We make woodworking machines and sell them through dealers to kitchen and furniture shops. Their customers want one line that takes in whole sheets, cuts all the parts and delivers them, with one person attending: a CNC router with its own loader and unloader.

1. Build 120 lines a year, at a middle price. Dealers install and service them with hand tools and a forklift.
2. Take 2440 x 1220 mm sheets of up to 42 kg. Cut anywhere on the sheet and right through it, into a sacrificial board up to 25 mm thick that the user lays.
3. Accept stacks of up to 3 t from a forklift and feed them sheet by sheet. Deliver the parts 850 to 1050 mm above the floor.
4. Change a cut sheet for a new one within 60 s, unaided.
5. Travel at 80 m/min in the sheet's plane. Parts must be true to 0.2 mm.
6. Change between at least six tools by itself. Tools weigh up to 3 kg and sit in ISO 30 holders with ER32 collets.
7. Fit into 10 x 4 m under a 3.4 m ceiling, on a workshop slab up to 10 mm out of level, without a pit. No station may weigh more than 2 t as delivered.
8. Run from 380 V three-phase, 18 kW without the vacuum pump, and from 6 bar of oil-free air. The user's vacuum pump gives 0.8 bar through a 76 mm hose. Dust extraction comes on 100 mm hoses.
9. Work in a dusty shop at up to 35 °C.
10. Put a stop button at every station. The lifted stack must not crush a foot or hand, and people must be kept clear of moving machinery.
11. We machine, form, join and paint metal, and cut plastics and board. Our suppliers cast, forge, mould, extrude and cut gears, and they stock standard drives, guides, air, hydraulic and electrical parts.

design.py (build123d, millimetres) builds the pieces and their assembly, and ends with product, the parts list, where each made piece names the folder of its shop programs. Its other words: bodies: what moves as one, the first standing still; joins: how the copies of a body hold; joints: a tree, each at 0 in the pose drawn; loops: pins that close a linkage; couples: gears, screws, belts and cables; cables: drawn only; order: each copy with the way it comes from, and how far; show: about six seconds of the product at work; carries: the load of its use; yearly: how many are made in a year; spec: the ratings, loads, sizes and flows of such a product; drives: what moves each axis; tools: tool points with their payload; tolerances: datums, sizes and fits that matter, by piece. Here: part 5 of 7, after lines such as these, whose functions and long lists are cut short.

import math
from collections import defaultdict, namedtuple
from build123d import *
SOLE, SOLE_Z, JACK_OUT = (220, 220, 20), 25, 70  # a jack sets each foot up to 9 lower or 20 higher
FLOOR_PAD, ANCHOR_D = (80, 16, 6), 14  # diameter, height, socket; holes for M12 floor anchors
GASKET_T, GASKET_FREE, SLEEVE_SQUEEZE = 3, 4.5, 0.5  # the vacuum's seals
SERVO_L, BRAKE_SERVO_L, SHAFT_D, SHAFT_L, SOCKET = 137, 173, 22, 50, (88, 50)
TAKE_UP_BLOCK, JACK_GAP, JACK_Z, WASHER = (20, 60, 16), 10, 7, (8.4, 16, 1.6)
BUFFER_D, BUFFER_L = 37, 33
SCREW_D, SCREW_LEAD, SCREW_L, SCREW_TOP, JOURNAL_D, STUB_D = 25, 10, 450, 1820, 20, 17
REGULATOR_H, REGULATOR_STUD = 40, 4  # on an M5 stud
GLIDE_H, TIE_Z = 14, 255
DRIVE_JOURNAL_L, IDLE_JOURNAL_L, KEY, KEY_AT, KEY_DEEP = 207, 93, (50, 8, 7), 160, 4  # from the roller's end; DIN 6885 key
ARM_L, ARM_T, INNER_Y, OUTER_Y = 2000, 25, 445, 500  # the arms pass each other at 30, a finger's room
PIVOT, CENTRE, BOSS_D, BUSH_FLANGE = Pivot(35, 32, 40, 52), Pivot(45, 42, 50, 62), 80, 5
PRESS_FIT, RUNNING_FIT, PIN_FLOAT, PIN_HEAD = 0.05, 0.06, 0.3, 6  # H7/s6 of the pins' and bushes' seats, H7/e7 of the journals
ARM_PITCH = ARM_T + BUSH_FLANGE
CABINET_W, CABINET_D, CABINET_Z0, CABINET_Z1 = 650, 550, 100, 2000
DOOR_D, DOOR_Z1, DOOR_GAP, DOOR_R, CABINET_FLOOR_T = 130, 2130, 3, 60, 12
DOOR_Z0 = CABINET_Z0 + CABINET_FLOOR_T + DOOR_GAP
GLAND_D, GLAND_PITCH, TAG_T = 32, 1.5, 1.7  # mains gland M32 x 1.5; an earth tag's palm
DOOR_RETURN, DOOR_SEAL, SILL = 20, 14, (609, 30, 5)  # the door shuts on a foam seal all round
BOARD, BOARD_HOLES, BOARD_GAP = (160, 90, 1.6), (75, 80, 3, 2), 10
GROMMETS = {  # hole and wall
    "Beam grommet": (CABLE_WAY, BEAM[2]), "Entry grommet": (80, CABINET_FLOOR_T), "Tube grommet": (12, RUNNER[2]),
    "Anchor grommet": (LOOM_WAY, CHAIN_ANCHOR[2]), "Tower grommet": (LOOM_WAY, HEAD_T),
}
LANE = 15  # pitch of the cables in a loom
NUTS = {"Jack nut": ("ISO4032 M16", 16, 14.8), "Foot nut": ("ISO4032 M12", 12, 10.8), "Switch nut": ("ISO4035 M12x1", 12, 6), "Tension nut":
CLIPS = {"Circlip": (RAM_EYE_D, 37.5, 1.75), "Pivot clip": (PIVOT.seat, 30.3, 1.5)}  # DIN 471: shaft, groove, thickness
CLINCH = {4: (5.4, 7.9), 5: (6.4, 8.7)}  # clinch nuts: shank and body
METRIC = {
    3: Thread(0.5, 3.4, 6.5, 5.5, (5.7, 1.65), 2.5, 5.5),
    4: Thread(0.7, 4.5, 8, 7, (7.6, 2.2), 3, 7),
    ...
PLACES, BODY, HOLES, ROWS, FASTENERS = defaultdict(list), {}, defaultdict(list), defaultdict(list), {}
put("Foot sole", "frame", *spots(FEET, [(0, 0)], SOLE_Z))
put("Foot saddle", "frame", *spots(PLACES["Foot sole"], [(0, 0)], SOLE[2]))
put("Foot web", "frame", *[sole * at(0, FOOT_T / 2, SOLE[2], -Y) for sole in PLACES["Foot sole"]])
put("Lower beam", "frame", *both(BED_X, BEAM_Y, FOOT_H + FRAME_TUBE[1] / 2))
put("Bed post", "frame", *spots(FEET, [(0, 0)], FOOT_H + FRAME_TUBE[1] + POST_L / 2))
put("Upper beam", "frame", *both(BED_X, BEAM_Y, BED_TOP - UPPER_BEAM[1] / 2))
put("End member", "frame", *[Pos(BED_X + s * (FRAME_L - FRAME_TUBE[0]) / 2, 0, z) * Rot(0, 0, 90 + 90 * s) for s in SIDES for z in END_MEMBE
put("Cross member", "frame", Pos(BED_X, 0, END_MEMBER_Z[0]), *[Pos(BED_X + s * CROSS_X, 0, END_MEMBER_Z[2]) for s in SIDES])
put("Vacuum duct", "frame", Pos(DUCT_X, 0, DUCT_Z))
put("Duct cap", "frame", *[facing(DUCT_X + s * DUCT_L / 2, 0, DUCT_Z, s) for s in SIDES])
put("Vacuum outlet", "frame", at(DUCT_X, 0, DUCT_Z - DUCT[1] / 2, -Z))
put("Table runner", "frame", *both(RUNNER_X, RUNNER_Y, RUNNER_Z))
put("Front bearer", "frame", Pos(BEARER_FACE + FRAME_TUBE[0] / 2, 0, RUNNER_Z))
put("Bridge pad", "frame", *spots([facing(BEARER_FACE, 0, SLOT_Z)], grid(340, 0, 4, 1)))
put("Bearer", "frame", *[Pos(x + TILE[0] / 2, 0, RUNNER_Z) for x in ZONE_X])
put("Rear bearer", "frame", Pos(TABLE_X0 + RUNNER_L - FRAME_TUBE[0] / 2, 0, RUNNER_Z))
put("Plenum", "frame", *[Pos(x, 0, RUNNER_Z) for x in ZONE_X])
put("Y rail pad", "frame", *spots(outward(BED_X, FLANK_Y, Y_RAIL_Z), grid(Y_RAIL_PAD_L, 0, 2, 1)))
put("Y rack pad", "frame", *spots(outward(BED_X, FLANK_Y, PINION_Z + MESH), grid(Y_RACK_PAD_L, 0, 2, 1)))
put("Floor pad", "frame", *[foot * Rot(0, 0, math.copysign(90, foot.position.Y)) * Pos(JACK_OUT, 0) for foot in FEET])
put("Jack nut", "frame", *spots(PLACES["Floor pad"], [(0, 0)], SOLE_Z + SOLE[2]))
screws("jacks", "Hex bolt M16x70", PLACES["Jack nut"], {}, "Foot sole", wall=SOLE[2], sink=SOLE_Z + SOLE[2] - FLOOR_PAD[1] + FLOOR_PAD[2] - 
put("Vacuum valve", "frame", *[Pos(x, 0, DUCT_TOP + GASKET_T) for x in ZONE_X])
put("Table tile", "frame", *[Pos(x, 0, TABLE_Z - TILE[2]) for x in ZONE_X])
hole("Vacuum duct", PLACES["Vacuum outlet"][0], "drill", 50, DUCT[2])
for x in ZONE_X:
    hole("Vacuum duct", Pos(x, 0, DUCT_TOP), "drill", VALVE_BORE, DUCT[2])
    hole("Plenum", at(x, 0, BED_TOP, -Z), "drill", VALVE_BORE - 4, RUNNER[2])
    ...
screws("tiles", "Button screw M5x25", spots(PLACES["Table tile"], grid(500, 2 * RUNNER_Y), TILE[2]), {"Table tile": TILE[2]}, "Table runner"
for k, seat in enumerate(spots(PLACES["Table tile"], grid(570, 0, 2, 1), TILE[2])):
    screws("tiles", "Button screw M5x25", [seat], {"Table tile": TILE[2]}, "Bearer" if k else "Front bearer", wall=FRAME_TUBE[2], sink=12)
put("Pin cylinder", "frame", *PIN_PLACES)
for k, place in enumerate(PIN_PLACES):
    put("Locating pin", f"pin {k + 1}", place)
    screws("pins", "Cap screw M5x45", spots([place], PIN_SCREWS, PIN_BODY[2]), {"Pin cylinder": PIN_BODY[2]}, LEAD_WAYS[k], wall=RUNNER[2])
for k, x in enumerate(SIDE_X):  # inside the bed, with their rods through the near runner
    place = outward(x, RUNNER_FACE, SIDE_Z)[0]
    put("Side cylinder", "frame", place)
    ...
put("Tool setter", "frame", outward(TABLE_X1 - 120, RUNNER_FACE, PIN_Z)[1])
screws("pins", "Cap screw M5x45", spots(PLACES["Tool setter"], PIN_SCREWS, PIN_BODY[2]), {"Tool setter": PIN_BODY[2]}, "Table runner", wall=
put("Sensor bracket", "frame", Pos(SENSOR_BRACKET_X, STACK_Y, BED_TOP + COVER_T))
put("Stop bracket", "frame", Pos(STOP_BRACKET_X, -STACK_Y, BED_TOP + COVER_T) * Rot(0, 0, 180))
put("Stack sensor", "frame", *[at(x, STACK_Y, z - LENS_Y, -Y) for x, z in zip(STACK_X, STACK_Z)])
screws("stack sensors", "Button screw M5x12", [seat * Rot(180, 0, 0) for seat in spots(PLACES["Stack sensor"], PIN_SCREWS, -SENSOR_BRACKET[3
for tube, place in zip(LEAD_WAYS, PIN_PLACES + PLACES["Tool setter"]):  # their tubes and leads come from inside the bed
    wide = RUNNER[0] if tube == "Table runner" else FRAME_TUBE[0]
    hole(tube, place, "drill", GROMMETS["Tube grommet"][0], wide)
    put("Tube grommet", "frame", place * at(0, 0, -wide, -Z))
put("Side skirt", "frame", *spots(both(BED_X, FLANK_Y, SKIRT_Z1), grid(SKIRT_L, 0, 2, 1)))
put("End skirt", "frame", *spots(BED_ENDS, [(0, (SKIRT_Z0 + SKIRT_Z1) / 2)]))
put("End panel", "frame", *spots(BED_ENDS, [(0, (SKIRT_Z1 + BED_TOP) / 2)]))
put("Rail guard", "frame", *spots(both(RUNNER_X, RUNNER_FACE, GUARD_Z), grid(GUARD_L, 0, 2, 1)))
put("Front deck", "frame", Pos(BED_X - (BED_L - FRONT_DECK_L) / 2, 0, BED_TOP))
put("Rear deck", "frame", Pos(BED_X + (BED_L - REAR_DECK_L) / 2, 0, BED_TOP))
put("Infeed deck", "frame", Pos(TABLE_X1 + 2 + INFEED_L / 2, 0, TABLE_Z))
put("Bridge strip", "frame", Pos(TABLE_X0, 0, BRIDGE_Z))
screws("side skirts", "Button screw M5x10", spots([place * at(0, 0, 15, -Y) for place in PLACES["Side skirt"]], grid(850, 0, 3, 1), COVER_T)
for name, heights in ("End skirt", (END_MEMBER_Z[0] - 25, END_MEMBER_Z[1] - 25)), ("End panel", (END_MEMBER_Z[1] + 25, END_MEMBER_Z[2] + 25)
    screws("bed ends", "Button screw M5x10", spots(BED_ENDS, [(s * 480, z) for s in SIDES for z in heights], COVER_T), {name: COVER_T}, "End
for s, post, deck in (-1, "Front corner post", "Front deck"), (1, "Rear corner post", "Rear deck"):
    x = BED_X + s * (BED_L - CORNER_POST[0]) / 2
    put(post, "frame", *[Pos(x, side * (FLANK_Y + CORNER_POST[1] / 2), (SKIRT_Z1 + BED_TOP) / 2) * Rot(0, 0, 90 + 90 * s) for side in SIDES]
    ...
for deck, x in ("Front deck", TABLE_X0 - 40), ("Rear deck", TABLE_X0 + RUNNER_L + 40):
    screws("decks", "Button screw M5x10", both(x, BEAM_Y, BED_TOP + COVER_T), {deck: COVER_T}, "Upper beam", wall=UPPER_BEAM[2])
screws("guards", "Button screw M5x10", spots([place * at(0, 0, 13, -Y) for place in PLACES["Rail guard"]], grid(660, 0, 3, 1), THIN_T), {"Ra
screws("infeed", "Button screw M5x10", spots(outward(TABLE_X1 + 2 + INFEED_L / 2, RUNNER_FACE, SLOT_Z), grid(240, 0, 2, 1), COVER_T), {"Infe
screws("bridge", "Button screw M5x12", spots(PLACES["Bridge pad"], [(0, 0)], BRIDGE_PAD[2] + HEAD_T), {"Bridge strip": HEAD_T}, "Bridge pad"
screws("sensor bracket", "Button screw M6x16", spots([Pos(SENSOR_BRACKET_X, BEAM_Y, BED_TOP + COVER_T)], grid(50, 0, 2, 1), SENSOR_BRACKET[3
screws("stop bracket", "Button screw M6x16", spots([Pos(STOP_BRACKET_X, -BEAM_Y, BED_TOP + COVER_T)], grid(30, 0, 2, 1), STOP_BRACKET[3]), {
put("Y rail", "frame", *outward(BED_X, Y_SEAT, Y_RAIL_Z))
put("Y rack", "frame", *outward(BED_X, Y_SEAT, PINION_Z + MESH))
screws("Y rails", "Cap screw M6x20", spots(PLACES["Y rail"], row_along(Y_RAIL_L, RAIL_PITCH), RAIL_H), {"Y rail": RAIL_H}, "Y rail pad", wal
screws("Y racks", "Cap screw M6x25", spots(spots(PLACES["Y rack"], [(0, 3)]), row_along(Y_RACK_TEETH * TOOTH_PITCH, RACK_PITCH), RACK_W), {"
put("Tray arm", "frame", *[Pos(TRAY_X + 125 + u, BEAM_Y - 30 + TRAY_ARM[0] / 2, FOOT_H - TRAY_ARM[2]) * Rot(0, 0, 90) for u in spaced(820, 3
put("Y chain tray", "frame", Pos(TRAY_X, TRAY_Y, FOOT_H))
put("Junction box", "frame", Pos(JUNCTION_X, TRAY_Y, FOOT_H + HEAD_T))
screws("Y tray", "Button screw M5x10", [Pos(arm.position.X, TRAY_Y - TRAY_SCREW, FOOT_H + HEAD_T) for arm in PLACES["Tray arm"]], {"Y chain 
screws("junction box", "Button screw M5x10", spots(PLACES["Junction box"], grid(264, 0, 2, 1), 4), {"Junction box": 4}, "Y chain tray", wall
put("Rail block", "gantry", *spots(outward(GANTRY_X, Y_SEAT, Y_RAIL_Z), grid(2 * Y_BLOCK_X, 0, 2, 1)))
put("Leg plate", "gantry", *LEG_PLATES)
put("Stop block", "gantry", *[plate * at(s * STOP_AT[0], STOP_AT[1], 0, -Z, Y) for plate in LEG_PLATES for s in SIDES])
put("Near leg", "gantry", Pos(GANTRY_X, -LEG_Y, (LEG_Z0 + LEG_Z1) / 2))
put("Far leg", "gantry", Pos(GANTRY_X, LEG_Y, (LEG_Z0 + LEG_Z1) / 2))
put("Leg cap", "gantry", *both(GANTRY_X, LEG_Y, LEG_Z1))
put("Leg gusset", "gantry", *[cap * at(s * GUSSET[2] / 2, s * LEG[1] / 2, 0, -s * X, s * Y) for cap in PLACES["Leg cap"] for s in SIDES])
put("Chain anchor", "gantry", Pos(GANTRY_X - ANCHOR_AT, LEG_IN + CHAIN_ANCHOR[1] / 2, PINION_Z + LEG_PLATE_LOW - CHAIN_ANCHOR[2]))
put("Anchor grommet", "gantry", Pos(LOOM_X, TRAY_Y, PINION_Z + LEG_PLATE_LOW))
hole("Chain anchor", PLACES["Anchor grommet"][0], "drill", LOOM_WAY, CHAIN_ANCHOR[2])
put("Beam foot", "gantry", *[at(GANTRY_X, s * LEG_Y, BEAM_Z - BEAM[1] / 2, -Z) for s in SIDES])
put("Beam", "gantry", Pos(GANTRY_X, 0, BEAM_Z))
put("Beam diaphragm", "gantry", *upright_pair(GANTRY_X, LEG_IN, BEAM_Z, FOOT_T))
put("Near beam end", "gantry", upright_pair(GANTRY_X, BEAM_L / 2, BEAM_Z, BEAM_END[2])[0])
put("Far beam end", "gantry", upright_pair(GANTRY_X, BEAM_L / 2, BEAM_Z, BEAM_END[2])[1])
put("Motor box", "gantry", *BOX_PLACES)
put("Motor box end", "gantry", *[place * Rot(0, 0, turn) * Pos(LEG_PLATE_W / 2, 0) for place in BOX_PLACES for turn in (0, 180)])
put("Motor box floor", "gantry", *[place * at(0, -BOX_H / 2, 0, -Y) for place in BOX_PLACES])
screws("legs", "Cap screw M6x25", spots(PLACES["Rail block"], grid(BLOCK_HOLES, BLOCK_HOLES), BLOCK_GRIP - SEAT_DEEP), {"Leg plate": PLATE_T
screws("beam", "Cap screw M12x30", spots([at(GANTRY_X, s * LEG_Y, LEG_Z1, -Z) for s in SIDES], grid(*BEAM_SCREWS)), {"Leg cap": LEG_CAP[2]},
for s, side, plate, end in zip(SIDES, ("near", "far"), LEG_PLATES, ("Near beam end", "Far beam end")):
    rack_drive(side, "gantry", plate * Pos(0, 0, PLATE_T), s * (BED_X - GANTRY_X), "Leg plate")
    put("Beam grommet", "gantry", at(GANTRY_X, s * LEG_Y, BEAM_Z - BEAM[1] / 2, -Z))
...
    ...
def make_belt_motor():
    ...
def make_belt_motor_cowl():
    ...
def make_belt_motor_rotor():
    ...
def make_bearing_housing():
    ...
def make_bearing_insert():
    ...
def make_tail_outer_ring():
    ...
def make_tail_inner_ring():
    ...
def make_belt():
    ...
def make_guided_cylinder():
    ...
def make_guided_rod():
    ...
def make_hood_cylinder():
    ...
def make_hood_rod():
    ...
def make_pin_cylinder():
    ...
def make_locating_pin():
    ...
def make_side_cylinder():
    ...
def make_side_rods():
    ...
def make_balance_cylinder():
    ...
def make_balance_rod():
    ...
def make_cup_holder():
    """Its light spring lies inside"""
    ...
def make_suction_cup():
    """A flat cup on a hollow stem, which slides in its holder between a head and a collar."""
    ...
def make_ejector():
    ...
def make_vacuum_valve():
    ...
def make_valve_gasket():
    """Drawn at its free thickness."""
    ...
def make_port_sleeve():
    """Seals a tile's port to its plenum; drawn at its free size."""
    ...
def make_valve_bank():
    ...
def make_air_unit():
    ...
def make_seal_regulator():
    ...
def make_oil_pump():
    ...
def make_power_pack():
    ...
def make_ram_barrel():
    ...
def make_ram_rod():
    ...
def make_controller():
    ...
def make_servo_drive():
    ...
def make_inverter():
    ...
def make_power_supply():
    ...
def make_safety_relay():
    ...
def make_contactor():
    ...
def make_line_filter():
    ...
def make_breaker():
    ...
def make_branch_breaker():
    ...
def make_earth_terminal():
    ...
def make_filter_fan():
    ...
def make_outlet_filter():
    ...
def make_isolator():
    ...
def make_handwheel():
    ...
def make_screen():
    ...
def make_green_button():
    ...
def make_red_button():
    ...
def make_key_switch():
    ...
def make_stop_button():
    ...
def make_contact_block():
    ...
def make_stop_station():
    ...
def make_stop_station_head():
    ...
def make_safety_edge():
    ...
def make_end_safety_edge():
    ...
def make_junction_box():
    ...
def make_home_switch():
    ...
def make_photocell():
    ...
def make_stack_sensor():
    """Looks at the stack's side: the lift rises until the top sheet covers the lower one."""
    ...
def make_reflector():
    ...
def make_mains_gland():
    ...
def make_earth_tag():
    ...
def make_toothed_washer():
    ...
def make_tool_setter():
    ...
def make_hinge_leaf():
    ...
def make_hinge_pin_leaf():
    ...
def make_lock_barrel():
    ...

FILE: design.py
def make_lock_spindle():
    with BuildPart() as piece:
        rod(10, CAM_Z, 8)
        rod(18, 4.1, 8)
        slab(4, 18, 8, 20)
        slab(7, 7, CAM_Z - 2, CAM_Z)
        drill("Lock spindle")
    return piece.part


def make_lock_cam():
    with BuildPart() as piece:
        block(-10, 10, -10, 10, CAM_Z - 4, CAM_Z)
        ramp = [(10, CAM_Z - 4), (10, CAM_Z - 2.5), (3, CAM_Z)]  # draws the door onto its seal
        extrude(Plane.YZ * outline(ramp + [(-u, v) for u, v in ramp[::-1]]), amount=42)
        slab(7, 7, CAM_Z - 2, CAM_Z, CUT)
        drill("Lock cam")
    return piece.part


def make_door_seal():
    """Drawn at its free thickness."""
    wide, high = CABINET_W - 10, DOOR_Z1 - DOOR_Z0 - 10
    with BuildPart() as piece:
        slab(wide, high, 0, GASKET_FREE)
        slab(wide - 2 * DOOR_SEAL, high - 2 * DOOR_SEAL, 0, GASKET_FREE, CUT)
    return piece.part


# ---------------------------------------------------------------- Standard parts


def make_screw(name):
    kind, size = name.rsplit(" ", 1)
    d, length = map(int, size[1:].split("x"))
    m = METRIC[d]
    with BuildPart() as piece:
        rod(d, -length, 0)
        if kind == "Hex bolt":
            with BuildSketch():
                RegularPolygon(m.spanner / 2, 6, major_radius=False)
            extrude(amount=0.625 * d)
        else:
            if kind == "Cap screw":
                rod(m.cap, 0, d)
            elif kind == "Button screw":
                Cone(m.button[0] / 2, d / 2, m.button[1], align=LOW)
            with BuildSketch(piece.faces().sort_by(Axis.Z)[-1]):
                RegularPolygon((m.key if kind == "Cap screw" else d / 2) / 2, 6, major_radius=False)
            extrude(amount=-0.4 * d, mode=CUT)
    return piece.part


def make_t_nut():
    with BuildPart() as piece:
        spin([(3, -5), (7, -5), (9.5, -2.5), (9.5, 0), (3.9, 0), (3.9, 2.2), (3, 2.2)])
        slab(7.9, 20, -5, 2.2, Mode.INTERSECT)
    return piece.part


def clinch_nut(d):
    shank, body = (size / 2 for size in CLINCH[d])
    return turned(f"Clinch nut M{d}", [(d / 2, -0.9), (shank, -0.9), (shank, 0), (body, 0), (body, 2), (d / 2, 2)])


def make_clinch_nut_m4():
    return clinch_nut(4)


def make_clinch_nut_m5():
    return clinch_nut(5)


def nut(name):
    _, d, high = NUTS[name]
    with BuildPart() as piece:
        with BuildSketch():
            RegularPolygon(METRIC[d].spanner / 2, 6, major_radius=False)
            Circle(d / 2, mode=CUT)
        extrude(amount=high)
    return piece.part


def make_jack_nut():
    return nut("Jack nut")


def make_foot_nut():
    return nut("Foot nut")


def make_switch_nut():
    return nut("Switch nut")


def make_tension_nut():
    return nut("Tension nut")


def make_washer():
    with BuildPart() as piece:
        rod(WASHER[1], 0, WASHER[2])
        rod(WASHER[0], 0, WASHER[2], CUT)
    return piece.part


def make_floor_pad():
    """The jack stands in its socket; its lug reaches out from under the skirt."""
    d, high, socket = FLOOR_PAD
    with BuildPart() as piece:
        with BuildSketch():
            with Locations((JACK_OUT / 2, 0)):
                SlotCenterToCenter(JACK_OUT, d / 2)
            with Locations((JACK_OUT, 0)):
                Circle(ANCHOR_D / 2, mode=CUT)
        extrude(amount=high / 2)
        rod(d, 0, high)
        rod(16.5, high - socket, high, CUT)
    return piece.part


def make_corner_bracket():
    with BuildPart() as piece:
        extrude(Plane.XZ * outline([(0, 0), (38, 0), (38, 5), (5, 38), (0, 38)]), amount=14, both=True)
        block(5, 38, -11, 11, 5, 38, CUT)
        drill("Corner bracket")
    return piece.part


def make_glide():
    return turned("Glide", [(0, -25), (4, -25), (4, 0), (13, 0), (16, GLIDE_H), (0, GLIDE_H)])


def make_cabinet_foot():
    return turned("Cabinet foot", [(0, -CABINET_FLOOR_T), (6, -CABINET_FLOOR_T), (6, CABINET_Z0 - 26), (30, CABINET_Z0 - 8), (30, CABINET_Z0), (0, CABINET_Z0)])


def make_buffer():
    return turned("Buffer", [(0, -10), (4, -10), (4, 0), (BUFFER_D / 2, 0), (BUFFER_D / 2, BUFFER_L), (0, BUFFER_L)])


def grommet(name):
    d, wall = GROMMETS[name]
    r, lip = d / 2, 1 if d < 20 else 2
    return turned(name, [(r - 2, 2), (r + lip, 2), (r + lip, 0), (r, 0), (r, -wall), (r + lip, -wall), (r, -wall - 2), (r - 2, -wall - 2)])


def make_beam_grommet():
    return grommet("Beam grommet")


def make_entry_grommet():
    """Each cable pierces a membrane of its own, which seals round it; the others stay shut."""
    with BuildPart() as piece:
        add(grommet("Entry grommet"))
        rod(GROMMETS["Entry grommet"][0] - 2, -6, 2)
        with BuildSketch(Plane.XY.offset(2)):
            with GridLocations(LANE, LANE, 3, 3):
                Circle(LANE / 2 - 0.5)
        extrude(amount=-7.5, mode=CUT)
    return piece.part


def make_anchor_grommet():
    return grommet("Anchor grommet")


def make_tower_grommet():
    return grommet("Tower grommet")


def make_tube_grommet():
    return grommet("Tube grommet")


def make_dowel():
    return turned("Dowel", [(0, 0), *ring_profile(0, 8, 24)[:4], (0, 24)])


def make_key():
    with BuildPart() as piece:
        with BuildSketch():
            SlotOverall(*KEY[:2])
        extrude(amount=KEY[2])
    return piece.part


def bush(size):
    """Drawn as sold: pressing it in closes its bore to the journal's nominal size."""
    with BuildPart() as piece:
        rod(size.bush + PRESS_FIT, 0, ARM_T)
        rod(size.bush + 10, ARM_T, ARM_PITCH - 0.2)
        rod(size.journal + PRESS_FIT, 0, ARM_PITCH, CUT)
    return piece.part


def make_pivot_bush():
    return bush(PIVOT)


def make_centre_bush():
    return bush(CENTRE)


def circlip(name):
    shaft, groove, t = CLIPS[name]
    with BuildPart() as piece:
        rod(shaft + 8, 0, t)
        rod(groove, 0, t, CUT)
        block(0, 30, -2, 2, 0, t, CUT)
    return piece.part


def make_circlip():
    return circlip("Circlip")


def make_pivot_clip():
    return circlip("Pivot clip")


def make_standoff():
    with BuildPart() as piece:
        with BuildSketch():
            RegularPolygon(METRIC[3].spanner / 2, 6, major_radius=False)
        extrude(amount=BOARD_GAP)
        rod(3, -6, 0)
        drill("Standoff")
    return piece.part

def copies(name, piece):
    return [place * piece for place in PLACES[name]]


if __name__ == "__main__":
    assembly = Compound(children=[
        *copies("Foot sole", make_foot_sole()),  # Foot sole
        *copies("Foot saddle", make_foot_saddle()),  # Foot saddle
        *copies("Foot web", make_foot_web()),  # Foot web
        *copies("Lower beam", make_lower_beam()),  # Lower beam
        *copies("Bed post", make_bed_post()),  # Bed post
        *copies("Upper beam", make_upper_beam()),  # Upper beam
        *copies("End member", make_end_member()),  # End member
        *copies("Cross member", make_cross_member()),  # Cross member
        *copies("Vacuum duct", make_vacuum_duct()),  # Vacuum duct
        *copies("Duct cap", make_duct_cap()),  # Duct cap
        *copies("Vacuum outlet", make_vacuum_outlet()),  # Vacuum outlet
        *copies("Table runner", make_table_runner()),  # Table runner
        *copies("Front bearer", make_front_bearer()),  # Front bearer
        *copies("Bridge pad", make_bridge_pad()),  # Bridge pad
        *copies("Bearer", make_bearer()),  # Bearer
        *copies("Rear bearer", make_rear_bearer()),  # Rear bearer
        *copies("Plenum", make_plenum()),  # Plenum
        *copies("Y rail pad", make_y_rail_pad()),  # Y rail pad
        *copies("Y rack pad", make_y_rack_pad()),  # Y rack pad
        *copies("Floor pad", make_floor_pad()),  # Floor pad
        *copies("Jack nut", make_jack_nut()),  # Jack nut
        *copies("Vacuum valve", make_vacuum_valve()),  # Vacuum valve
        *copies("Table tile", make_table_tile()),  # Table tile
        *copies("Port sleeve", make_port_sleeve()),  # Port sleeve
        *copies("Valve gasket", make_valve_gasket()),  # Valve gasket
        *copies("Pin cylinder", make_pin_cylinder()),  # Pin cylinder
        *copies("Locating pin", make_locating_pin()),  # Locating pin
        *copies("Side cylinder", make_side_cylinder()),  # Side cylinder
        *copies("Side rods", make_side_rods()),  # Side rods
        *copies("Side finger", make_side_finger()),  # Side finger
        *copies("Tool setter", make_tool_setter()),  # Tool setter
        *copies("Sensor bracket", make_sensor_bracket()),  # Sensor bracket
        *copies("Stop bracket", make_stop_bracket()),  # Stop bracket
        *copies("Stack sensor", make_stack_sensor()),  # Stack sensor
        *copies("Tube grommet", make_tube_grommet()),  # Tube grommet
        *copies("Side skirt", make_side_skirt()),  # Side skirt
        *copies("End skirt", make_end_skirt()),  # End skirt
        *copies("End panel", make_end_panel()),  # End panel
        *copies("Rail guard", make_rail_guard()),  # Rail guard
        *copies("Front deck", make_front_deck()),  # Front deck
        *copies("Rear deck", make_rear_deck()),  # Rear deck
        *copies("Infeed deck", make_infeed_deck()),  # Infeed deck
        *copies("Bridge strip", make_bridge_strip()),  # Bridge strip
        *copies("Front corner post", make_front_corner_post()),  # Front corner post
        *copies("Buffer", make_buffer()),  # Buffer
        *copies("Rear corner post", make_front_corner_post()),  # Rear corner post
        *copies("Y rail", make_y_rail()),  # Y rail
        *copies("Y rack", make_y_rack()),  # Y rack
        *copies("Tray arm", make_tray_arm()),  # Tray arm
        *copies("Y chain tray", make_y_chain_tray()),  # Y chain tray
        *copies("Junction box", make_junction_box()),  # Junction box
        *copies("Clinch nut M5", make_clinch_nut_m5()),  # Clinch nut M5
        *copies("Rail block", make_rail_block()),  # Rail block
        *copies("Leg plate", make_leg_plate()),  # Leg plate
        *copies("Stop block", make_stop_block()),  # Stop block
        *copies("Near leg", make_near_leg()),  # Near leg
        *copies("Far leg", make_far_leg()),  # Far leg
        *copies("Leg cap", make_leg_cap()),  # Leg cap
        *copies("Leg gusset", make_leg_gusset()),  # Leg gusset
        *copies("Chain anchor", make_chain_anchor()),  # Chain anchor
        *copies("Anchor grommet", make_anchor_grommet()),  # Anchor grommet
        *copies("Beam foot", make_beam_foot()),  # Beam foot
        *copies("Beam", make_beam()),  # Beam
        *copies("Beam diaphragm", make_beam_diaphragm()),  # Beam diaphragm
        *copies("Near beam end", make_near_beam_end()),  # Near beam end
        *copies("Far beam end", make_far_beam_end()),  # Far beam end
        *copies("Motor box", make_motor_box()),  # Motor box
        *copies("Motor box end", make_motor_box_end()),  # Motor box end
        *copies("Motor box floor", make_motor_box_floor()),  # Motor box floor
        *copies("Drive plate", make_drive_plate()),  # Drive plate
        *copies("Reducer case", make_reducer_case()),  # Reducer case
        *copies("Reducer output", make_reducer_output()),  # Reducer output
        *copies("Pinion", make_pinion()),  # Pinion
        *copies("Reducer input", make_reducer_input()),  # Reducer input
        *copies("Servo case", make_servo_case()),  # Servo case
        *copies("Servo rotor", make_servo_rotor()),  # Servo rotor
        *copies("Servo plug", make_servo_plug()),  # Servo plug
        *copies("Take-up block", make_take_up_block()),  # Take-up block
        *copies("Washer", make_washer()),  # Washer
        *copies("Tension nut", make_tension_nut()),  # Tension nut
        *copies("Beam grommet", make_beam_grommet()),  # Beam grommet
        *copies("Home switch", make_home_switch()),  # Home switch
        *copies("Switch nut", make_switch_nut()),  # Switch nut
        *copies("Home dog", make_home_dog()),  # Home dog
        *copies("Dowel", make_dowel()),  # Dowel
        *copies("X rail pad", make_x_rail_pad()),  # X rail pad
        *copies("X rack pad", make_x_rack_pad()),  # X rack pad
        *copies("X rail", make_x_rail()),  # X rail
        *copies("X rack", make_x_rack()),  # X rack
        *copies("Pole foot", make_pole_foot()),  # Pole foot
        *copies("Hose pole", make_hose_pole()),  # Hose pole
        *copies("Hose ring", make_hose_ring()),  # Hose ring
        *copies("Guided cylinder", make_guided_cylinder()),  # Guided cylinder
        *copies("Guided rod", make_guided_rod()),  # Guided rod
        *copies("Pusher hanger", make_pusher_hanger()),  # Pusher hanger
        *copies("Loader hanger", make_loader_hanger()),  # Loader hanger
        *copies("Pusher tube", make_pusher_tube()),  # Pusher tube
        *copies("Pusher branch", make_pusher_branch()),  # Pusher branch
        *copies("Pusher cap", make_pusher_cap()),  # Pusher cap
        *copies("Pusher spigot", make_pusher_spigot()),  # Pusher spigot
        *copies("Pusher lip", make_pusher_lip()),  # Pusher lip
        *copies("Sweep brush", make_sweep_brush()),  # Sweep brush
        *copies("Lip strip", make_lip_strip()),  # Lip strip
        *copies("Loader bar", make_loader_bar()),  # Loader bar
        *copies("Loader cap", make_loader_cap()),  # Loader cap
        *copies("Cup holder", make_cup_holder()),  # Cup holder
        *copies("Suction cup", make_suction_cup()),  # Suction cup
        *copies("Ejector", make_ejector()),  # Ejector
        *copies("Valve bank", make_valve_bank()),  # Valve bank
        *copies("Air unit", make_air_unit()),  # Air unit
        *copies("Seal regulator", make_seal_regulator()),  # Seal regulator
        *copies("Carousel foot", make_carousel_foot()),  # Carousel foot
        *copies("Carousel arm", make_carousel_arm()),  # Carousel arm
        *copies("Carousel motor", make_carousel_motor()),  # Carousel motor
        *copies("Carousel shaft", make_carousel_shaft()),  # Carousel shaft
        *copies("Carousel hub", make_carousel_hub()),  # Carousel hub
        *copies("Carousel disc", make_carousel_disc()),  # Carousel disc
        *copies("Tool fork", make_tool_fork()),  # Tool fork
        *copies("Carriage plate", make_carriage_plate()),  # Carriage plate
        *copies("Shelf", make_shelf()),  # Shelf
        *copies("Z riser", make_z_riser()),  # Z riser
        *copies("Z rail", make_z_rail()),  # Z rail
        *copies("Fixed support", make_fixed_support()),  # Fixed support
        *copies("Floating support", make_floating_support()),  # Floating support
        *copies("Motor plate", make_motor_plate()),  # Motor plate
        *copies("Brake servo case", make_brake_servo_case()),  # Brake servo case
        *copies("Brake servo rotor", make_brake_servo_rotor()),  # Brake servo rotor
        *copies("Ball screw", make_ball_screw()),  # Ball screw
        *copies("Fixed inner rings", make_fixed_inner_rings()),  # Fixed inner rings
        *copies("Floating inner ring", make_floating_inner_ring()),  # Floating inner ring
        *copies("Lock nut", make_lock_nut()),  # Lock nut
        *copies("Coupling", make_coupling()),  # Coupling
        *copies("Oil pump", make_oil_pump()),  # Oil pump
        *copies("Slide plate", make_slide_plate()),  # Slide plate
        *copies("Nut housing", make_nut_housing()),  # Nut housing
        *copies("Ball nut", make_ball_nut()),  # Ball nut
        *copies("Spindle housing", make_spindle_housing()),  # Spindle housing
        *copies("Spindle head", make_spindle_head()),  # Spindle head
        *copies("Spindle shaft", make_spindle_shaft()),  # Spindle shaft
        *copies("Tool holder", make_tool_holder()),  # Tool holder
        *copies("Cutter", make_cutter()),  # Cutter
        *copies("Balance arm", make_balance_arm()),  # Balance arm
        *copies("Hood cylinder", make_hood_cylinder()),  # Hood cylinder
        *copies("Hood rod", make_hood_rod()),  # Hood rod
        *copies("Hood", make_hood()),  # Hood
        *copies("Brush", make_brush()),  # Brush
        *copies("Inner duct", make_inner_duct()),  # Inner duct
        *copies("Cheek", make_cheek()),  # Cheek
        *copies("Far cheek", make_far_cheek()),  # Far cheek
        *copies("Hatch", make_hatch()),  # Hatch
        *copies("Hump", make_hump()),  # Hump
        *copies("Tower side", make_tower_side()),  # Tower side
        *copies("Tower back", make_tower_back()),  # Tower back
        *copies("Cap floor", make_cap_floor()),  # Cap floor
        *copies("Cap", make_cap()),  # Cap
        *copies("Duct collar", make_duct_collar()),  # Duct collar
        *copies("Outer duct", make_outer_duct()),  # Outer duct
        *copies("Dust outlet", make_dust_outlet()),  # Dust outlet
        *copies("Baffle", make_baffle()),  # Baffle
        *copies("Balance cylinder", make_balance_cylinder()),  # Balance cylinder
        *copies("Balance rod", make_balance_rod()),  # Balance rod
        *copies("Outer link", make_outer_link()),  # Outer link
        *copies("Inner link", make_inner_link()),  # Inner link
        *copies("Chain end", make_chain_end()),  # Chain end
        *copies("Chain bracket", make_chain_bracket()),  # Chain bracket
        *copies("X chain tray", make_x_chain_tray()),  # X chain tray
        *copies("X tray arm", make_x_tray_arm()),  # X tray arm
        *copies("Tower grommet", make_tower_grommet()),  # Tower grommet
        *copies("Conveyor rail", make_conveyor_rail()),  # Conveyor rail
        *copies("Wide leg", make_wide_leg()),  # Wide leg
        *copies("Middle leg", make_middle_leg()),  # Middle leg
        *copies("Rear leg", make_rear_leg()),  # Rear leg
        *copies("Front tie", make_front_tie()),  # Front tie
        *copies("Rear tie", make_rear_tie()),  # Rear tie
        *copies("Cross tie", make_cross_tie()),  # Cross tie
        *copies("Deck bar", make_deck_bar()),  # Deck bar
        *copies("Deck pan", make_deck_pan()),  # Deck pan
        *copies("Belt guide", make_belt_guide()),  # Belt guide
        *copies("Glide", make_glide()),  # Glide
        *copies("Corner bracket", make_corner_bracket()),  # Corner bracket
        *copies("T-nut", make_t_nut()),  # T-nut
        *copies("Near head plate", make_near_head_plate()),  # Near head plate
        *copies("Far head plate", make_far_head_plate()),  # Far head plate
        *copies("Bearing housing", make_bearing_housing()),  # Bearing housing
        *copies("Bearing insert", make_bearing_insert()),  # Bearing insert
        *copies("Roller tube", make_roller_tube()),  # Roller tube
        *copies("Roller plug", make_roller_plug()),  # Roller plug
        *copies("Drive journal", make_drive_journal()),  # Drive journal
        *copies("Idle journal", make_idle_journal()),  # Idle journal
        *copies("Key", make_key()),  # Key
        *copies("Bearing cup", make_bearing_cup()),  # Bearing cup
        *copies("Tail outer ring", make_tail_outer_ring()),  # Tail outer ring
        *copies("Tail inner ring", make_tail_inner_ring()),  # Tail inner ring
        *copies("Tail axle", make_tail_axle()),  # Tail axle
        *copies("Axle sleeve", make_axle_sleeve()),  # Axle sleeve
        *copies("Take-up plate", make_take_up_plate()),  # Take-up plate
        *copies("Belt", make_belt()),  # Belt
        *copies("Torque post", make_torque_post()),  # Torque post
        *copies("Torque arm", make_torque_arm()),  # Torque arm
        *copies("Worm case", make_worm_case()),  # Worm case
        *copies("Worm cover", make_worm_cover()),  # Worm cover
        *copies("Worm wheel", make_worm_wheel()),  # Worm wheel
        *copies("Worm", make_worm()),  # Worm
        *copies("Belt motor", make_belt_motor()),  # Belt motor
        *copies("Belt motor cowl", make_belt_motor_cowl()),  # Belt motor cowl
        *copies("Belt motor rotor", make_belt_motor_rotor()),  # Belt motor rotor
        *copies("Hopper face", make_hopper_face()),  # Hopper face
        *copies("Hopper side", make_hopper_side()),  # Hopper side
        *copies("Reflector", make_reflector()),  # Reflector
        *copies("Photocell", make_photocell()),  # Photocell
        *copies("Lift foot", make_lift_foot()),  # Lift foot
        *copies("Anchor tab", make_anchor_tab()),  # Anchor tab
        *copies("Base side", make_base_side()),  # Base side
        *copies("Pivot beam", make_pivot_beam()),  # Pivot beam
        *copies("Base end", make_base_end()),  # Base end
        *copies("Stack post", make_stack_post()),  # Stack post
        *copies("Base cap", make_base_cap()),  # Base cap
        *copies("Base lug", make_base_lug()),  # Base lug
        *copies("Track tube", make_track_tube()),  # Track tube
        *copies("Base track", make_base_track()),  # Base track
        *copies("Pack shelf", make_pack_shelf()),  # Pack shelf
        *copies("Power pack", make_power_pack()),  # Power pack
        *copies("Prop pin", make_prop_pin()),  # Prop pin
        *copies("Inner arm", make_inner_arm()),  # Inner arm
        *copies("Centre boss", make_centre_boss()),  # Centre boss
        *copies("Torque tube", make_torque_tube()),  # Torque tube
        *copies("Outer arm", make_outer_arm()),  # Outer arm
        *copies("Arm tie", make_arm_tie()),  # Arm tie
        *copies("Platform deck", make_platform_deck()),  # Platform deck
        *copies("Platform beam", make_platform_beam()),  # Platform beam
        *copies("Platform joist", make_platform_joist()),  # Platform joist
        *copies("Platform track", make_platform_track()),  # Platform track
        *copies("Platform lug", make_platform_lug()),  # Platform lug
        *copies("Scissor wheel", make_scissor_wheel()),  # Scissor wheel
        *copies("Pivot bush", make_pivot_bush()),  # Pivot bush
        *copies("Pivot pin", make_pivot_pin()),  # Pivot pin
        *copies("Long pivot pin", make_long_pivot_pin()),  # Long pivot pin
        *copies("Pivot clip", make_pivot_clip()),  # Pivot clip
        *copies("Centre bush", make_centre_bush()),  # Centre bush
        *copies("Centre pin", make_centre_pin()),  # Centre pin
        *copies("Safety edge", make_safety_edge()),  # Safety edge
        *copies("End safety edge", make_end_safety_edge()),  # End safety edge
        *copies("Ram barrel", make_ram_barrel()),  # Ram barrel
        *copies("Ram rod", make_ram_rod()),  # Ram rod
        *copies("Ram bearer", make_ram_bearer()),  # Ram bearer
        *copies("Ram pin", make_ram_pin()),  # Ram pin
        *copies("Circlip", make_circlip()),  # Circlip
        *copies("Ram lug", make_ram_lug()),  # Ram lug
        *copies("Stop station", make_stop_station()),  # Stop station
        *copies("Stop station head", make_stop_station_head()),  # Stop station head
        *copies("Cabinet shell", make_cabinet_shell()),  # Cabinet shell
        *copies("Cabinet floor", make_cabinet_floor()),  # Cabinet floor
        *copies("Cabinet roof", make_cabinet_roof()),  # Cabinet roof
        *copies("Cabinet foot", make_cabinet_foot()),  # Cabinet foot
        *copies("Foot nut", make_foot_nut()),  # Foot nut
        *copies("Cabinet sill", make_cabinet_sill()),  # Cabinet sill
        *copies("Entry grommet", make_entry_grommet()),  # Entry grommet
        *copies("Mains gland", make_mains_gland()),  # Mains gland
        *copies("Tie bar", make_tie_bar()),  # Tie bar
        *copies("Backplate bar", make_backplate_bar()),  # Backplate bar
        *copies("Backplate", make_backplate()),  # Backplate
        *copies("Controller", make_controller()),  # Controller
        *copies("Servo drive", make_servo_drive()),  # Servo drive
        *copies("Inverter", make_inverter()),  # Inverter
        *copies("Power supply", make_power_supply()),  # Power supply
        *copies("Safety relay", make_safety_relay()),  # Safety relay
        *copies("Contactor", make_contactor()),  # Contactor
        *copies("Line filter", make_line_filter()),  # Line filter
        *copies("Breaker", make_breaker()),  # Breaker
        *copies("Branch breaker", make_branch_breaker()),  # Branch breaker
        *copies("Earth terminal", make_earth_terminal()),  # Earth terminal
        *copies("Relay board", make_relay_board()),  # Relay board
        *copies("Standoff", make_standoff()),  # Standoff
        *copies("Filter fan", make_filter_fan()),  # Filter fan
        *copies("Outlet filter", make_outlet_filter()),  # Outlet filter
        *copies("Isolator", make_isolator()),  # Isolator
        *copies("Clinch nut M4", make_clinch_nut_m4()),  # Clinch nut M4
        *copies("Handwheel", make_handwheel()),  # Handwheel
        *copies("Door", make_door()),  # Door
        *copies("Door seal", make_door_seal()),  # Door seal
        *copies("Near door side", make_near_door_side()),  # Near door side
        *copies("Far door side", make_far_door_side()),  # Far door side
        *copies("Lock barrel", make_lock_barrel()),  # Lock barrel
        *copies("Lock spindle", make_lock_spindle()),  # Lock spindle
        *copies("Lock cam", make_lock_cam()),  # Lock cam
        *copies("Keyboard box", make_keyboard_box()),  # Keyboard box
        *copies("Kick panel", make_kick_panel()),  # Kick panel
        *copies("Screen", make_screen()),  # Screen
        *copies("Green button", make_green_button()),  # Green button
        *copies("Contact block", make_contact_block()),  # Contact block
        *copies("Red button", make_red_button()),  # Red button
        *copies("Key switch", make_key_switch()),  # Key switch
        *copies("Stop button", make_stop_button()),  # Stop button
        *copies("Hinge leaf", make_hinge_leaf()),  # Hinge leaf
        *copies("Hinge pin leaf", make_hinge_pin_leaf()),  # Hinge pin leaf
        *copies("Earth tag", make_earth_tag()),  # Earth tag
        *copies("Toothed washer", make_toothed_washer()),  # Toothed washer
        *copies("Hex bolt M16x70", make_screw("Hex bolt M16x70")),  # Hex bolt M16x70
        *copies("Cap screw M5x20", make_screw("Cap screw M5x20")),  # Cap screw M5x20
        *copies("Button screw M5x25", make_screw("Button screw M5x25")),  # Button screw M5x25
        *copies("Cap screw M5x45", make_screw("Cap screw M5x45")),  # Cap screw M5x45
        *copies("Button screw M6x12", make_screw("Button screw M6x12")),  # Button screw M6x12
        *copies("Button screw M5x12", make_screw("Button screw M5x12")),  # Button screw M5x12
        *copies("Button screw M5x10", make_screw("Button screw M5x10")),  # Button screw M5x10
        *copies("Button screw M8x50", make_screw("Button screw M8x50")),  # Button screw M8x50
        *copies("Button screw M6x16", make_screw("Button screw M6x16")),  # Button screw M6x16
        *copies("Cap screw M6x20", make_screw("Cap screw M6x20")),  # Cap screw M6x20
        *copies("Cap screw M6x25", make_screw("Cap screw M6x25")),  # Cap screw M6x25
        *copies("Cap screw M12x30", make_screw("Cap screw M12x30")),  # Cap screw M12x30
        *copies("Cap screw M8x25", make_screw("Cap screw M8x25")),  # Cap screw M8x25
        *copies("Set screw M6x40", make_screw("Set screw M6x40")),  # Set screw M6x40
        *copies("Set screw M6x12", make_screw("Set screw M6x12")),  # Set screw M6x12
        *copies("Cap screw M8x16", make_screw("Cap screw M8x16")),  # Cap screw M8x16
        *copies("Cap screw M8x60", make_screw("Cap screw M8x60")),  # Cap screw M8x60
        *copies("Button screw M5x20", make_screw("Button screw M5x20")),  # Button screw M5x20
        *copies("Cap screw M8x20", make_screw("Cap screw M8x20")),  # Cap screw M8x20
        *copies("Cap screw M5x25", make_screw("Cap screw M5x25")),  # Cap screw M5x25
        *copies("Cap screw M6x35", make_screw("Cap screw M6x35")),  # Cap screw M6x35
        *copies("Set screw M6x16", make_screw("Set screw M6x16")),  # Set screw M6x16
        *copies("Button screw M6x20", make_screw("Button screw M6x20")),  # Button screw M6x20
        *copies("Cap screw M6x50", make_screw("Cap screw M6x50")),  # Cap screw M6x50
        *copies("Cap screw M8x65", make_screw("Cap screw M8x65")),  # Cap screw M8x65
        *copies("Cap screw M8x35", make_screw("Cap screw M8x35")),  # Cap screw M8x35
        *copies("Button screw M5x16", make_screw("Button screw M5x16")),  # Button screw M5x16
        *copies("Cap screw M8x30", make_screw("Cap screw M8x30")),  # Cap screw M8x30
        *copies("Cap screw M6x30", make_screw("Cap screw M6x30")),  # Cap screw M6x30
        *copies("Cap screw M5x30", make_screw("Cap screw M5x30")),  # Cap screw M5x30
        *copies("Cap screw M8x50", make_screw("Cap screw M8x50")),  # Cap screw M8x50
        *copies("Button screw M8x60", make_screw("Button screw M8x60")),  # Button screw M8x60
        *copies("Hex bolt M10x25", make_screw("Hex bolt M10x25")),  # Hex bolt M10x25
        *copies("Set screw M6x6", make_screw("Set screw M6x6")),  # Set screw M6x6
        *copies("Hex bolt M8x16", make_screw("Hex bolt M8x16")),  # Hex bolt M8x16
        *copies("Cap screw M10x50", make_screw("Cap screw M10x50")),  # Cap screw M10x50
        *copies("Hex bolt M6x20", make_screw("Hex bolt M6x20")),  # Hex bolt M6x20
        *copies("Button screw M8x25", make_screw("Button screw M8x25")),  # Button screw M8x25
        *copies("Set screw M8x16", make_screw("Set screw M8x16")),  # Set screw M8x16
        *copies("Button screw M4x10", make_screw("Button screw M4x10")),  # Button screw M4x10
        *copies("Cap screw M3x6", make_screw("Cap screw M3x6")),  # Cap screw M3x6
        *copies("Button screw M4x12", make_screw("Button screw M4x12")),  # Button screw M4x12
    ])


# ---------------------------------------------------------------- Product

STEEL, SHEET, STRONG, ALLOY, PROFILE = "mild steel S235", "steel DC01", "structural steel S355", "aluminium 6061-T6", "aluminium 6063-T6"
WHITE, DARK, TEAL, OCHRE, BLUE, SILVER = "#ecebe6 paint", "#34373a paint", "#3fa6c2 paint", "#b39a55 paint", "#27346e paint", "anodised aluminium"
MADE = {
    (STEEL, DARK): "Foot sole, Foot saddle, Foot web, Lower beam, Bed post, Upper beam, End member, Cross member, Vacuum duct, Duct cap, Vacuum outlet, Table runner, "
    "Front bearer, Bridge pad, Bearer, Rear bearer, Plenum, Y rail pad, Y rack pad, Tray arm, Home dog, Rear corner post, Sensor bracket, Stop bracket, Duct collar, Lift foot, Anchor tab",
    (SHEET, DARK): "End panel, Front deck, Rear deck, Y chain tray, Motor box, Motor box floor, Hood, Tower side, Tower back, Cap floor, Cap, Baffle, Chain bracket, Kick panel",
    (STEEL, WHITE): "Leg plate, Stop block, Near leg, Far leg, Leg cap, Leg gusset, Chain anchor, Beam foot, Beam, Beam diaphragm, Near beam end, Far beam end, X rail pad, X rack pad, X tray arm, Pole foot, Hose pole, Hose ring, "
    "Pusher hanger, Loader hanger, Pusher tube, Pusher branch, Pusher cap, Pusher spigot, Loader bar, Loader cap, Carousel foot, Carousel arm, Inner duct, Dust outlet, "
    "Base side, Base end, Base cap, Stack post, Track tube, Pack shelf, Platform joist, Cabinet floor, Cabinet sill, Backplate bar, Tie bar",
    (SHEET, WHITE): "Side skirt, End skirt, X chain tray, Cheek, Far cheek, Hatch, Hump, Hopper face, Hopper side, Cabinet shell, Cabinet roof, Door, Near door side, Far door side, Keyboard box",
    (SHEET, TEAL): "Rail guard, Motor box end",
    (STEEL, TEAL): "Front corner post",
    (STRONG, WHITE): "Pivot beam, Base lug, Base track, Platform deck, Platform beam, Platform track, Platform lug",
    (STRONG, OCHRE): "Inner arm, Outer arm, Centre boss, Torque tube, Ram lug, Arm tie, Ram bearer",
    (STEEL, "zinc steel"): "Near head plate, Far head plate, Take-up plate, Take-up block, Drive plate, Torque post, Axle sleeve, Lip strip, Side finger",
    (STEEL, "steel"): "Roller tube, Roller plug, Bearing cup",
    (STRONG, "steel"): "Drive journal, Idle journal",
    ("steel C45", "steel"): "Tail axle, Scissor wheel, Prop pin",
    ("alloy steel 42CrMo4", "steel"): "Pivot pin, Long pivot pin, Centre pin, Ram pin",
    ("stainless steel 304", "stainless steel"): "Infeed deck, Bridge strip",
    ("galvanised steel DX51D", "zinc steel"): "Deck pan, Backplate",
    (ALLOY, SILVER): "Carriage plate, Shelf, Z riser, Motor plate, Slide plate, Nut housing, Balance arm, Carousel hub",
    (ALLOY, "#f0c04a paint"): "Carousel disc",
    (PROFILE, SILVER): "Conveyor rail, Wide leg, Middle leg, Rear leg, Front tie, Rear tie, Cross tie, Deck bar",
    (PROFILE, "black paint"): "Belt guide",
    (STEEL, "#e2e0ec paint"): "Outer duct",
    ("phenolic laminate", "#4c4d50 plastic"): "Table tile",
    ("acetal (POM)", "white plastic"): "Pusher lip",
    ("acetal (POM)", "#f0c04a plastic"): "Tool fork",
    ("FR4", "green plastic"): "Relay board",
}
BOUGHT = {  # unit as sold: its pieces with material, finish and grams
    "profile rail guide 25 with sealed blocks, 26.5 kN": {"Y rail": ("steel", "ground steel", 11600), "X rail": ("steel", "ground steel", 5800), "Z rail": ("steel", "ground steel", 2120), "Rail block": ("steel", "ground steel", 510)},
    "rack and pinion set, module 2, 24 x 24, 32 teeth, hardened": {"Y rack": ("steel", "steel", 13900), "X rack": ("steel", "steel", 6400), "Pinion": ("steel", "blackened steel", 660)},
    "planetary reducer size 90, 5:1, with clamp hub and long output shaft": {"Reducer case": ("steel", "aluminium", 3100), "Reducer output": ("steel", "steel", 900), "Reducer input": ("steel", "steel", 400)},
    "AC servo motor 850 W, 400 V, 5.4 N m, 3.5 A, up to 3000 rpm, 23-bit encoder": {"Servo case": ("steel", "black paint", 3700), "Servo rotor": ("steel", "steel", 1800)},
    "AC servo motor 850 W, 400 V, 5.4 N m, 3.5 A, up to 3000 rpm, 23-bit encoder, 24 V spring brake": {"Brake servo case": ("steel", "black paint", 5500), "Brake servo rotor": ("steel", "steel", 2000)},
    "angled M23 plug of a one-cable servo lead, 630 V 20 A": {"Servo plug": ("zinc", "nickel", 150)},
    "ball screw and nut 25 x 10, thread 450 long, 29 kN": {"Ball screw": ("steel", "bright steel", 1900), "Ball nut": ("steel", "grey steel", 570)},
    "fixed support unit BK20 with paired 7004 bearings": {"Fixed support": ("steel", "blackened steel", 1100), "Fixed inner rings": ("steel", "steel", 130)},
    "floating support unit BF20 with 6004 bearing": {"Floating support": ("steel", "blackened steel", 800), "Floating inner ring": ("steel", "steel", 40)},
    "bearing lock nut M20 x 1": {"Lock nut": ("steel", "blackened steel", 55)},
    "disc coupling 50 x 60 with clamp hubs 17 and 22, 25 N m": {"Coupling": ("aluminium", "aluminium", 260)},
    "air-cooled ATC spindle motor 9 kW, 380 V, 20 A, 24000 rpm, ISO30, with drawbar clamp": {"Spindle housing": ("aluminium", "aluminium", 20000), "Spindle head": ("aluminium", "black paint", 4000), "Spindle shaft": ("steel", "steel", 7000)},
    "tool holder ISO30 with ER32 collet clamp and pull stud": {"Tool holder": ("steel", "bright steel", 850)},
    "carbide-tipped router cutter 12 x 32, two flutes": {"Cutter": ("steel", "grey steel", 57)},
    "drag chain 36 x 82, pitch 80, with end brackets": {"Inner link": ("nylon", "black plastic", 58), "Outer link": ("nylon", "black plastic", 54), "Chain end": ("nylon", "black plastic", 68)},
    "strip brush, nylon bristles 70 long on a tapped metal back": {"Brush": ("nylon", "black plastic", 300)},
    "trailing strip brush 1240 long, nylon bristles 40 high on a flat metal back": {"Sweep brush": ("nylon", "black plastic", 450)},
    "servo gearmotor 400 W, 400 V, planetary gearbox 50:1, with encoder": {"Carousel motor": ("steel", "black paint", 2500), "Carousel shaft": ("steel", "steel", 400)},
    "worm gearbox size 63, 25:1, hollow shaft 25, input IEC 80 B14": {"Worm case": ("aluminium", BLUE, 3500), "Worm cover": ("aluminium", "aluminium", 100), "Worm wheel": ("bronze", "brass", 1800), "Worm": ("steel", "steel", 800)},
    "torque arm 150 for a size 63 worm box, with rubber bush": {"Torque arm": ("steel", "zinc steel", 590)},
    "IEC induction motor 80 B14, 0.75 kW, 1400 rpm, 400 V, 1.9 A": {"Belt motor": ("aluminium", BLUE, 6500), "Belt motor cowl": ("steel", BLUE, 285), "Belt motor rotor": ("steel", "steel", 2700)},
    "two-bolt flange ball bearing for a 25 mm shaft, cast housing, 14 kN": {"Bearing housing": ("cast iron", "grey paint", 535), "Bearing insert": ("steel", "steel", 90)},
    "two-ply coated fabric conveyor belt 1200 x 2, laced with a pull-out pin": {"Belt": ("fabric", "#d6dfe6 plastic", 17000)},
    "guided air cylinder 50 x 150 with reed switches, 990 N at 6 bar": {"Guided cylinder": ("aluminium", SILVER, 3300), "Guided rod": ("steel", "chrome", 3100)},
    "guided air cylinder 20 x 100 with reed switches, 140 N at 6 bar": {"Hood cylinder": ("aluminium", SILVER, 800), "Hood rod": ("steel", "chrome", 500)},
    "stopper air cylinder 25 x 40 with 20 mm pin, return spring and reed switch, 250 N at 6 bar": {"Pin cylinder": ("aluminium", SILVER, 220), "Locating pin": ("steel", "chrome", 250)},
    "twin-rod air cylinder 25 x 50 with front flange and reed switches, 380 N at 6 bar": {"Side cylinder": ("aluminium", SILVER, 520), "Side rods": ("steel", "chrome", 380)},
    "round air cylinder 32 x 400 with flange and long rod, 415 N at 6 bar": {"Balance cylinder": ("stainless steel", "stainless steel", 1070), "Balance rod": ("steel", "chrome", 680)},
    "vacuum suction cup 80 mm, nitrile, 170 N, on a sprung level compensator M16 x 1, stroke 50": {"Cup holder": ("brass", "nickel", 105), "Suction cup": ("brass", "black rubber", 110)},
    "vacuum ejector, 6 bar, M10 x 1": {"Ejector": ("aluminium", SILVER, 60)},
    "flanged solenoid vacuum valve DN40, 24 V 12 W": {"Vacuum valve": ("aluminium", "aluminium", 1100)},
    "flange gasket DN40, closed-cell EPDM foam 4.5 thick": {"Valve gasket": ("foam", "black rubber", 5)},
    "rubber sleeve 33 x 26 x 32": {"Port sleeve": ("rubber", "black rubber", 12)},
    "fieldbus bank of six 5/2 solenoid valves with eight inputs and four outputs, 24 V 15 W": {"Valve bank": ("aluminium", "aluminium", 1200)},
    "air filter, regulator and mist separator G1/4 with pressure switch": {"Air unit": ("aluminium", "grey paint", 700)},
    "miniature screw-in air pressure regulator M5 for 6 mm tube, 1 to 8 bar, set to 2.2 bar": {"Seal regulator": ("plastic", "black plastic", 16)},
    "automatic oil pump 2 l, 24 V 25 W, with level switch and filler neck": {"Oil pump": ("plastic", "grey plastic", 2500)},
    "hydraulic power pack 3 kW, 400 V, 180 bar, 8 l/min, with relief, holding and 24 V lowering valves": {"Power pack": ("steel", "grey paint", 38000)},
    "single-acting hydraulic lift cylinder, bore 80, stroke 320, with rupture valve and greased bronze-bushed eyes, 180 bar": {"Ram barrel": ("steel", "black paint", 13300), "Ram rod": ("steel", "chrome", 9400)},
    "CNC controller, 5 axes, 24 V 40 W": {"Controller": ("steel", "grey paint", 2200)},
    "servo drive 1 kW, 400 V, 11 A peak, with safe torque off": {"Servo drive": ("plastic", "black plastic", 2200)},
    "spindle inverter 11 kW, 400 V, 25 A, with safe torque off, braking resistor and fan": {"Inverter": ("plastic", "dark grey plastic", 7000)},
    "enclosed power supply 400 V to 24 V 480 W, fused": {"Power supply": ("aluminium", "aluminium", 1500)},
    "two-channel safety relay 24 V with instant and delayed contacts": {"Safety relay": ("plastic", "yellow plastic", 300)},
    "contactor 400 V 50 A, 24 V coil, with overload relay": {"Contactor": ("plastic", "grey plastic", 550)},
    "three-phase line filter 400 V 50 A": {"Line filter": ("steel", "zinc steel", 1500)},
    "three-pole circuit breaker 400 V 50 A": {"Breaker": ("plastic", "white plastic", 800)},
    "three-pole circuit breaker 400 V 16 A": {"Branch breaker": ("plastic", "white plastic", 350)},
    "earth terminal block, twelve ways, 10 mm2": {"Earth terminal": ("plastic", "green plastic", 350)},
    "bare ring terminal 6 mm2, M5": {"Earth tag": ("copper, tinned", "tin", 2.2)},
    "toothed lock washer DIN6798 A 5.3": {"Toothed washer": ("spring steel", "zinc steel", 0.27)},
    "nylon mains cable gland M32 x 1.5, tightened on 20 mm": {"Mains gland": ("nylon", "grey plastic", 32)},
    "filter fan 255, 230 m3/h, 24 V 30 W": {"Filter fan": ("plastic", "grey plastic", 2000)},
    "outlet filter 255": {"Outlet filter": ("plastic", "grey plastic", 500)},
    "main isolator switch 400 V 63 A": {"Isolator": ("plastic", "red plastic", 350)},
    "handwheel 24 V in its cradle": {"Handwheel": ("plastic", "black plastic", 600)},
    "panel monitor 21 inch, 24 V 30 W": {"Screen": ("plastic", "black plastic", 5000)},
    "push button 22 mm, green": {"Green button": ("plastic", "#1f8a70 plastic", 25)},
    "push button 22 mm, red": {"Red button": ("plastic", "red plastic", 25)},
    "key switch 22 mm": {"Key switch": ("plastic", "black plastic", 45)},
    "emergency stop button 22 mm, 40 mm head": {"Stop button": ("plastic", "red plastic", 45)},
    "contact block with fixing ring 22 mm, two poles, 24 V 3 A": {"Contact block": ("plastic", "black plastic", 35)},
    "emergency stop station, 2 NC, 24 V": {"Stop station": ("plastic", "white plastic", 130), "Stop station head": ("plastic", "red plastic", 30)},
    "junction box 240 x 130 with terminals and earth stud, 400 V": {"Junction box": ("aluminium", "grey paint", 1800)},
    "inductive proximity sensor M12, 4 mm on all metals, 24 V PNP": {"Home switch": ("brass", "nickel", 30)},
    "retro-reflective photocell sensor 24 V": {"Photocell": ("plastic", "white plastic", 50)},
    "laser photocell sensor with background suppression, 300 mm, 24 V": {"Stack sensor": ("plastic", "black plastic", 70)},
    "switching safety edge 2300 long on a tapped carrier, 24 V": {"Safety edge": ("aluminium", "black plastic", 1100)},
    "switching safety edge 1200 long on a tapped carrier, 24 V": {"End safety edge": ("aluminium", "black plastic", 570)},
    "prism reflector block": {"Reflector": ("plastic", "white plastic", 35)},
    "quarter-turn cabinet lock with long barrel": {"Lock barrel": ("zinc", WHITE, 300), "Lock spindle": ("steel", WHITE, 100)},
    "cam 42 for a quarter-turn lock": {"Lock cam": ("steel", "zinc steel", 27)},
    "self-adhesive door seal 14 x 4.5, closed-cell EPDM foam": {"Door seal": ("foam", "black rubber", 45)},
    "tool-length sensor 24 V": {"Tool setter": ("steel", "stainless steel", 400)},
    "cabinet hinge 76 x 72, 180 degrees": {"Hinge leaf": ("zinc", "black paint", 110), "Hinge pin leaf": ("zinc", "black paint", 115)},
    "hammer nut for profile 40, slot 8, M6, steel": {"T-nut": ("mild steel", "zinc steel", 4.6)},
    "die-cast corner bracket 38 x 38 for profile 40": {"Corner bracket": ("aluminium", "aluminium", 35)},
    "adjustable foot M8 x 25, base 32": {"Glide": ("steel", "black plastic", 30)},
    "levelling foot M12 x 100, base 60, 500 kg": {"Cabinet foot": ("steel", "zinc steel", 160)},
    "bolt-down levelling pad 80 for an M16 screw, 20 kN": {"Floor pad": ("steel", "blackened steel", 720)},
    "edge bush for a 60 mm hole in 8 mm plate, rubber": {"Beam grommet": ("rubber", "black rubber", 7)},
    "edge bush for a 100 mm hole in 6 mm plate, rubber": {"Anchor grommet": ("rubber", "black rubber", 11)},
    "edge bush for a 100 mm hole in 3 mm plate, rubber": {"Tower grommet": ("rubber", "black rubber", 9)},
    "membrane cable entry grommet, nine ways, for an 80 mm hole in 12 mm plate, rubber": {"Entry grommet": ("rubber", "black rubber", 40)},
    "edge bush for a 12 mm hole in 5 mm plate, rubber": {"Tube grommet": ("rubber", "black rubber", 0.8)},
    "polyurethane crash buffer 37 x 33 with M8 stud, 100 J": {"Buffer": ("rubber", "black rubber", 55)},
    "parallel key DIN6885 A 8 x 7 x 50, steel C45": {"Key": ("steel C45", "steel", 21)},
    "flanged aluminium-bronze bush 35 x 40 x 30, self-lubricating, 150 MPa": {"Pivot bush": ("bronze", "bronze", 92)},
    "flanged aluminium-bronze bush 45 x 50 x 30, self-lubricating, 150 MPa": {"Centre bush": ("bronze", "bronze", 116)},
    "retaining clip for a 40 mm shaft, 1.75 thick": {"Circlip": ("spring steel", "blackened steel", 6)},
    "retaining clip for a 32 mm shaft, 1.5 thick": {"Pivot clip": ("spring steel", "blackened steel", 4)},
    "hexagon standoff M3 x 10, male and female": {"Standoff": ("brass", "brass", 2)},
}
OWN_THREADS = {  # male, diameter, pitch, from z, to z
    "Ball screw": (True, JOURNAL_D, 1, 53, 41), "Lock nut": (False, JOURNAL_D, 1, 0, 11), "Balance rod": (True, 10, 1.5, 0, -18), "Cup holder": (True, 16, 1, 0, -20),
    "Ejector": (True, 10, 1, 0, -8), "Home switch": (True, 12, 1, 50, 0), "T-nut": (False, 6, 1, 2.2, -5), "Glide": (True, 8, 1.25, 0, -25),
    "Cabinet foot": (True, 12, 1.75, 70, -CABINET_FLOOR_T), "Buffer": (True, 8, 1.25, 0, -10), "Standoff": (True, 3, 0.5, 0, -6), "Contact block": (False, 22, 1, 0, -20),
    "Mains gland": (True, GLAND_D, GLAND_PITCH, 0, -10), "Servo plug": (False, 23, 1, -10, 0), "Seal regulator": (True, 5, 0.8, 0, -REGULATOR_STUD), **dict.fromkeys(BUTTONS, (True, 22, 1, 0, -20)),
}


def threads(name):
    found = [{"male": False, "d": h.d, "pitch": h.pitch, "from": h.at, "to": tuple(Vector(h.at) + Vector(h.along) * h.depth)} for h in HOLES[name] if h.pitch]
    if name in OWN_THREADS:
        male, d, pitch, z0, z1 = OWN_THREADS[name]
        found.append({"male": male, "d": d, "pitch": pitch, "from": (0, 0, z0), "to": (0, 0, z1)})
    if name in ("Servo case", "Brake servo case"):
        found.append({"male": True, "d": 23, "pitch": 1, "from": (0, SOCKET[0] - 12, SOCKET[1]), "to": (0, *SOCKET)})
    return {"threads": found} if found else {}


PIECES = {name: {"folder": name.lower().replace(" ", "_").replace("-", "_"), "material": material, "finish": finish} for (material, finish), names in MADE.items() for name in names.split(", ")}
PIECES["Rear corner post"]["folder"] = "front_corner_post"
PIECES |= {name: {"bought": unit, "material": material, "finish": finish, "grams": grams, **threads(name)} for unit, parts in BOUGHT.items() for name, (material, finish, grams) in parts.items()}

PIECES |= {name: {"bought": standard} for name, standard in FASTENERS.items()}  # set with thread locker on the rails, drives, gantry and head
PIECES |= {f"Clinch nut M{d}": {"bought": f"CLINCH M{d}"} for d in CLINCH}
PIECES |= {name: {"bought": standard} for name, (standard, *_) in NUTS.items()}
PIECES |= {"Dowel": {"bought": "ISO2338 8x24"}, "Washer": {"bought": "ISO7089 M8"}, "Tail outer ring": {"bought": "BEARING 6204"}, "Tail inner ring": {"bought": "BEARING 6204"}}


def each(name, *numbers):
    """Names of a piece's copies: all of them, or those numbered."""
    return [f"{name}-{k}" for k in numbers or range(1, len(PLACES[name]) + 1)]


def listed(what):
    """Copies from a text such as "Beam, Dowel-2", or a list as it is."""
    return [copy for name in what.split(", ") for copy in ([name] if name in BODY else each(name))] if isinstance(what, str) else what


def place_of(copy):
    name, number = copy.rsplit("-", 1)
    return PLACES[name][int(number) - 1]


def join(how, small, large, count=1):
    """Joins each copy of one piece to the nearest copies of another in its body."""
    pairs = []
    for a in listed(small):
        mates = sorted((b for b in listed(large) if BODY[b] == BODY[a]), key=lambda b: (place_of(b).position - place_of(a).position).length)
        pairs += [[a, b, how] for b in mates[:count]]
    return pairs
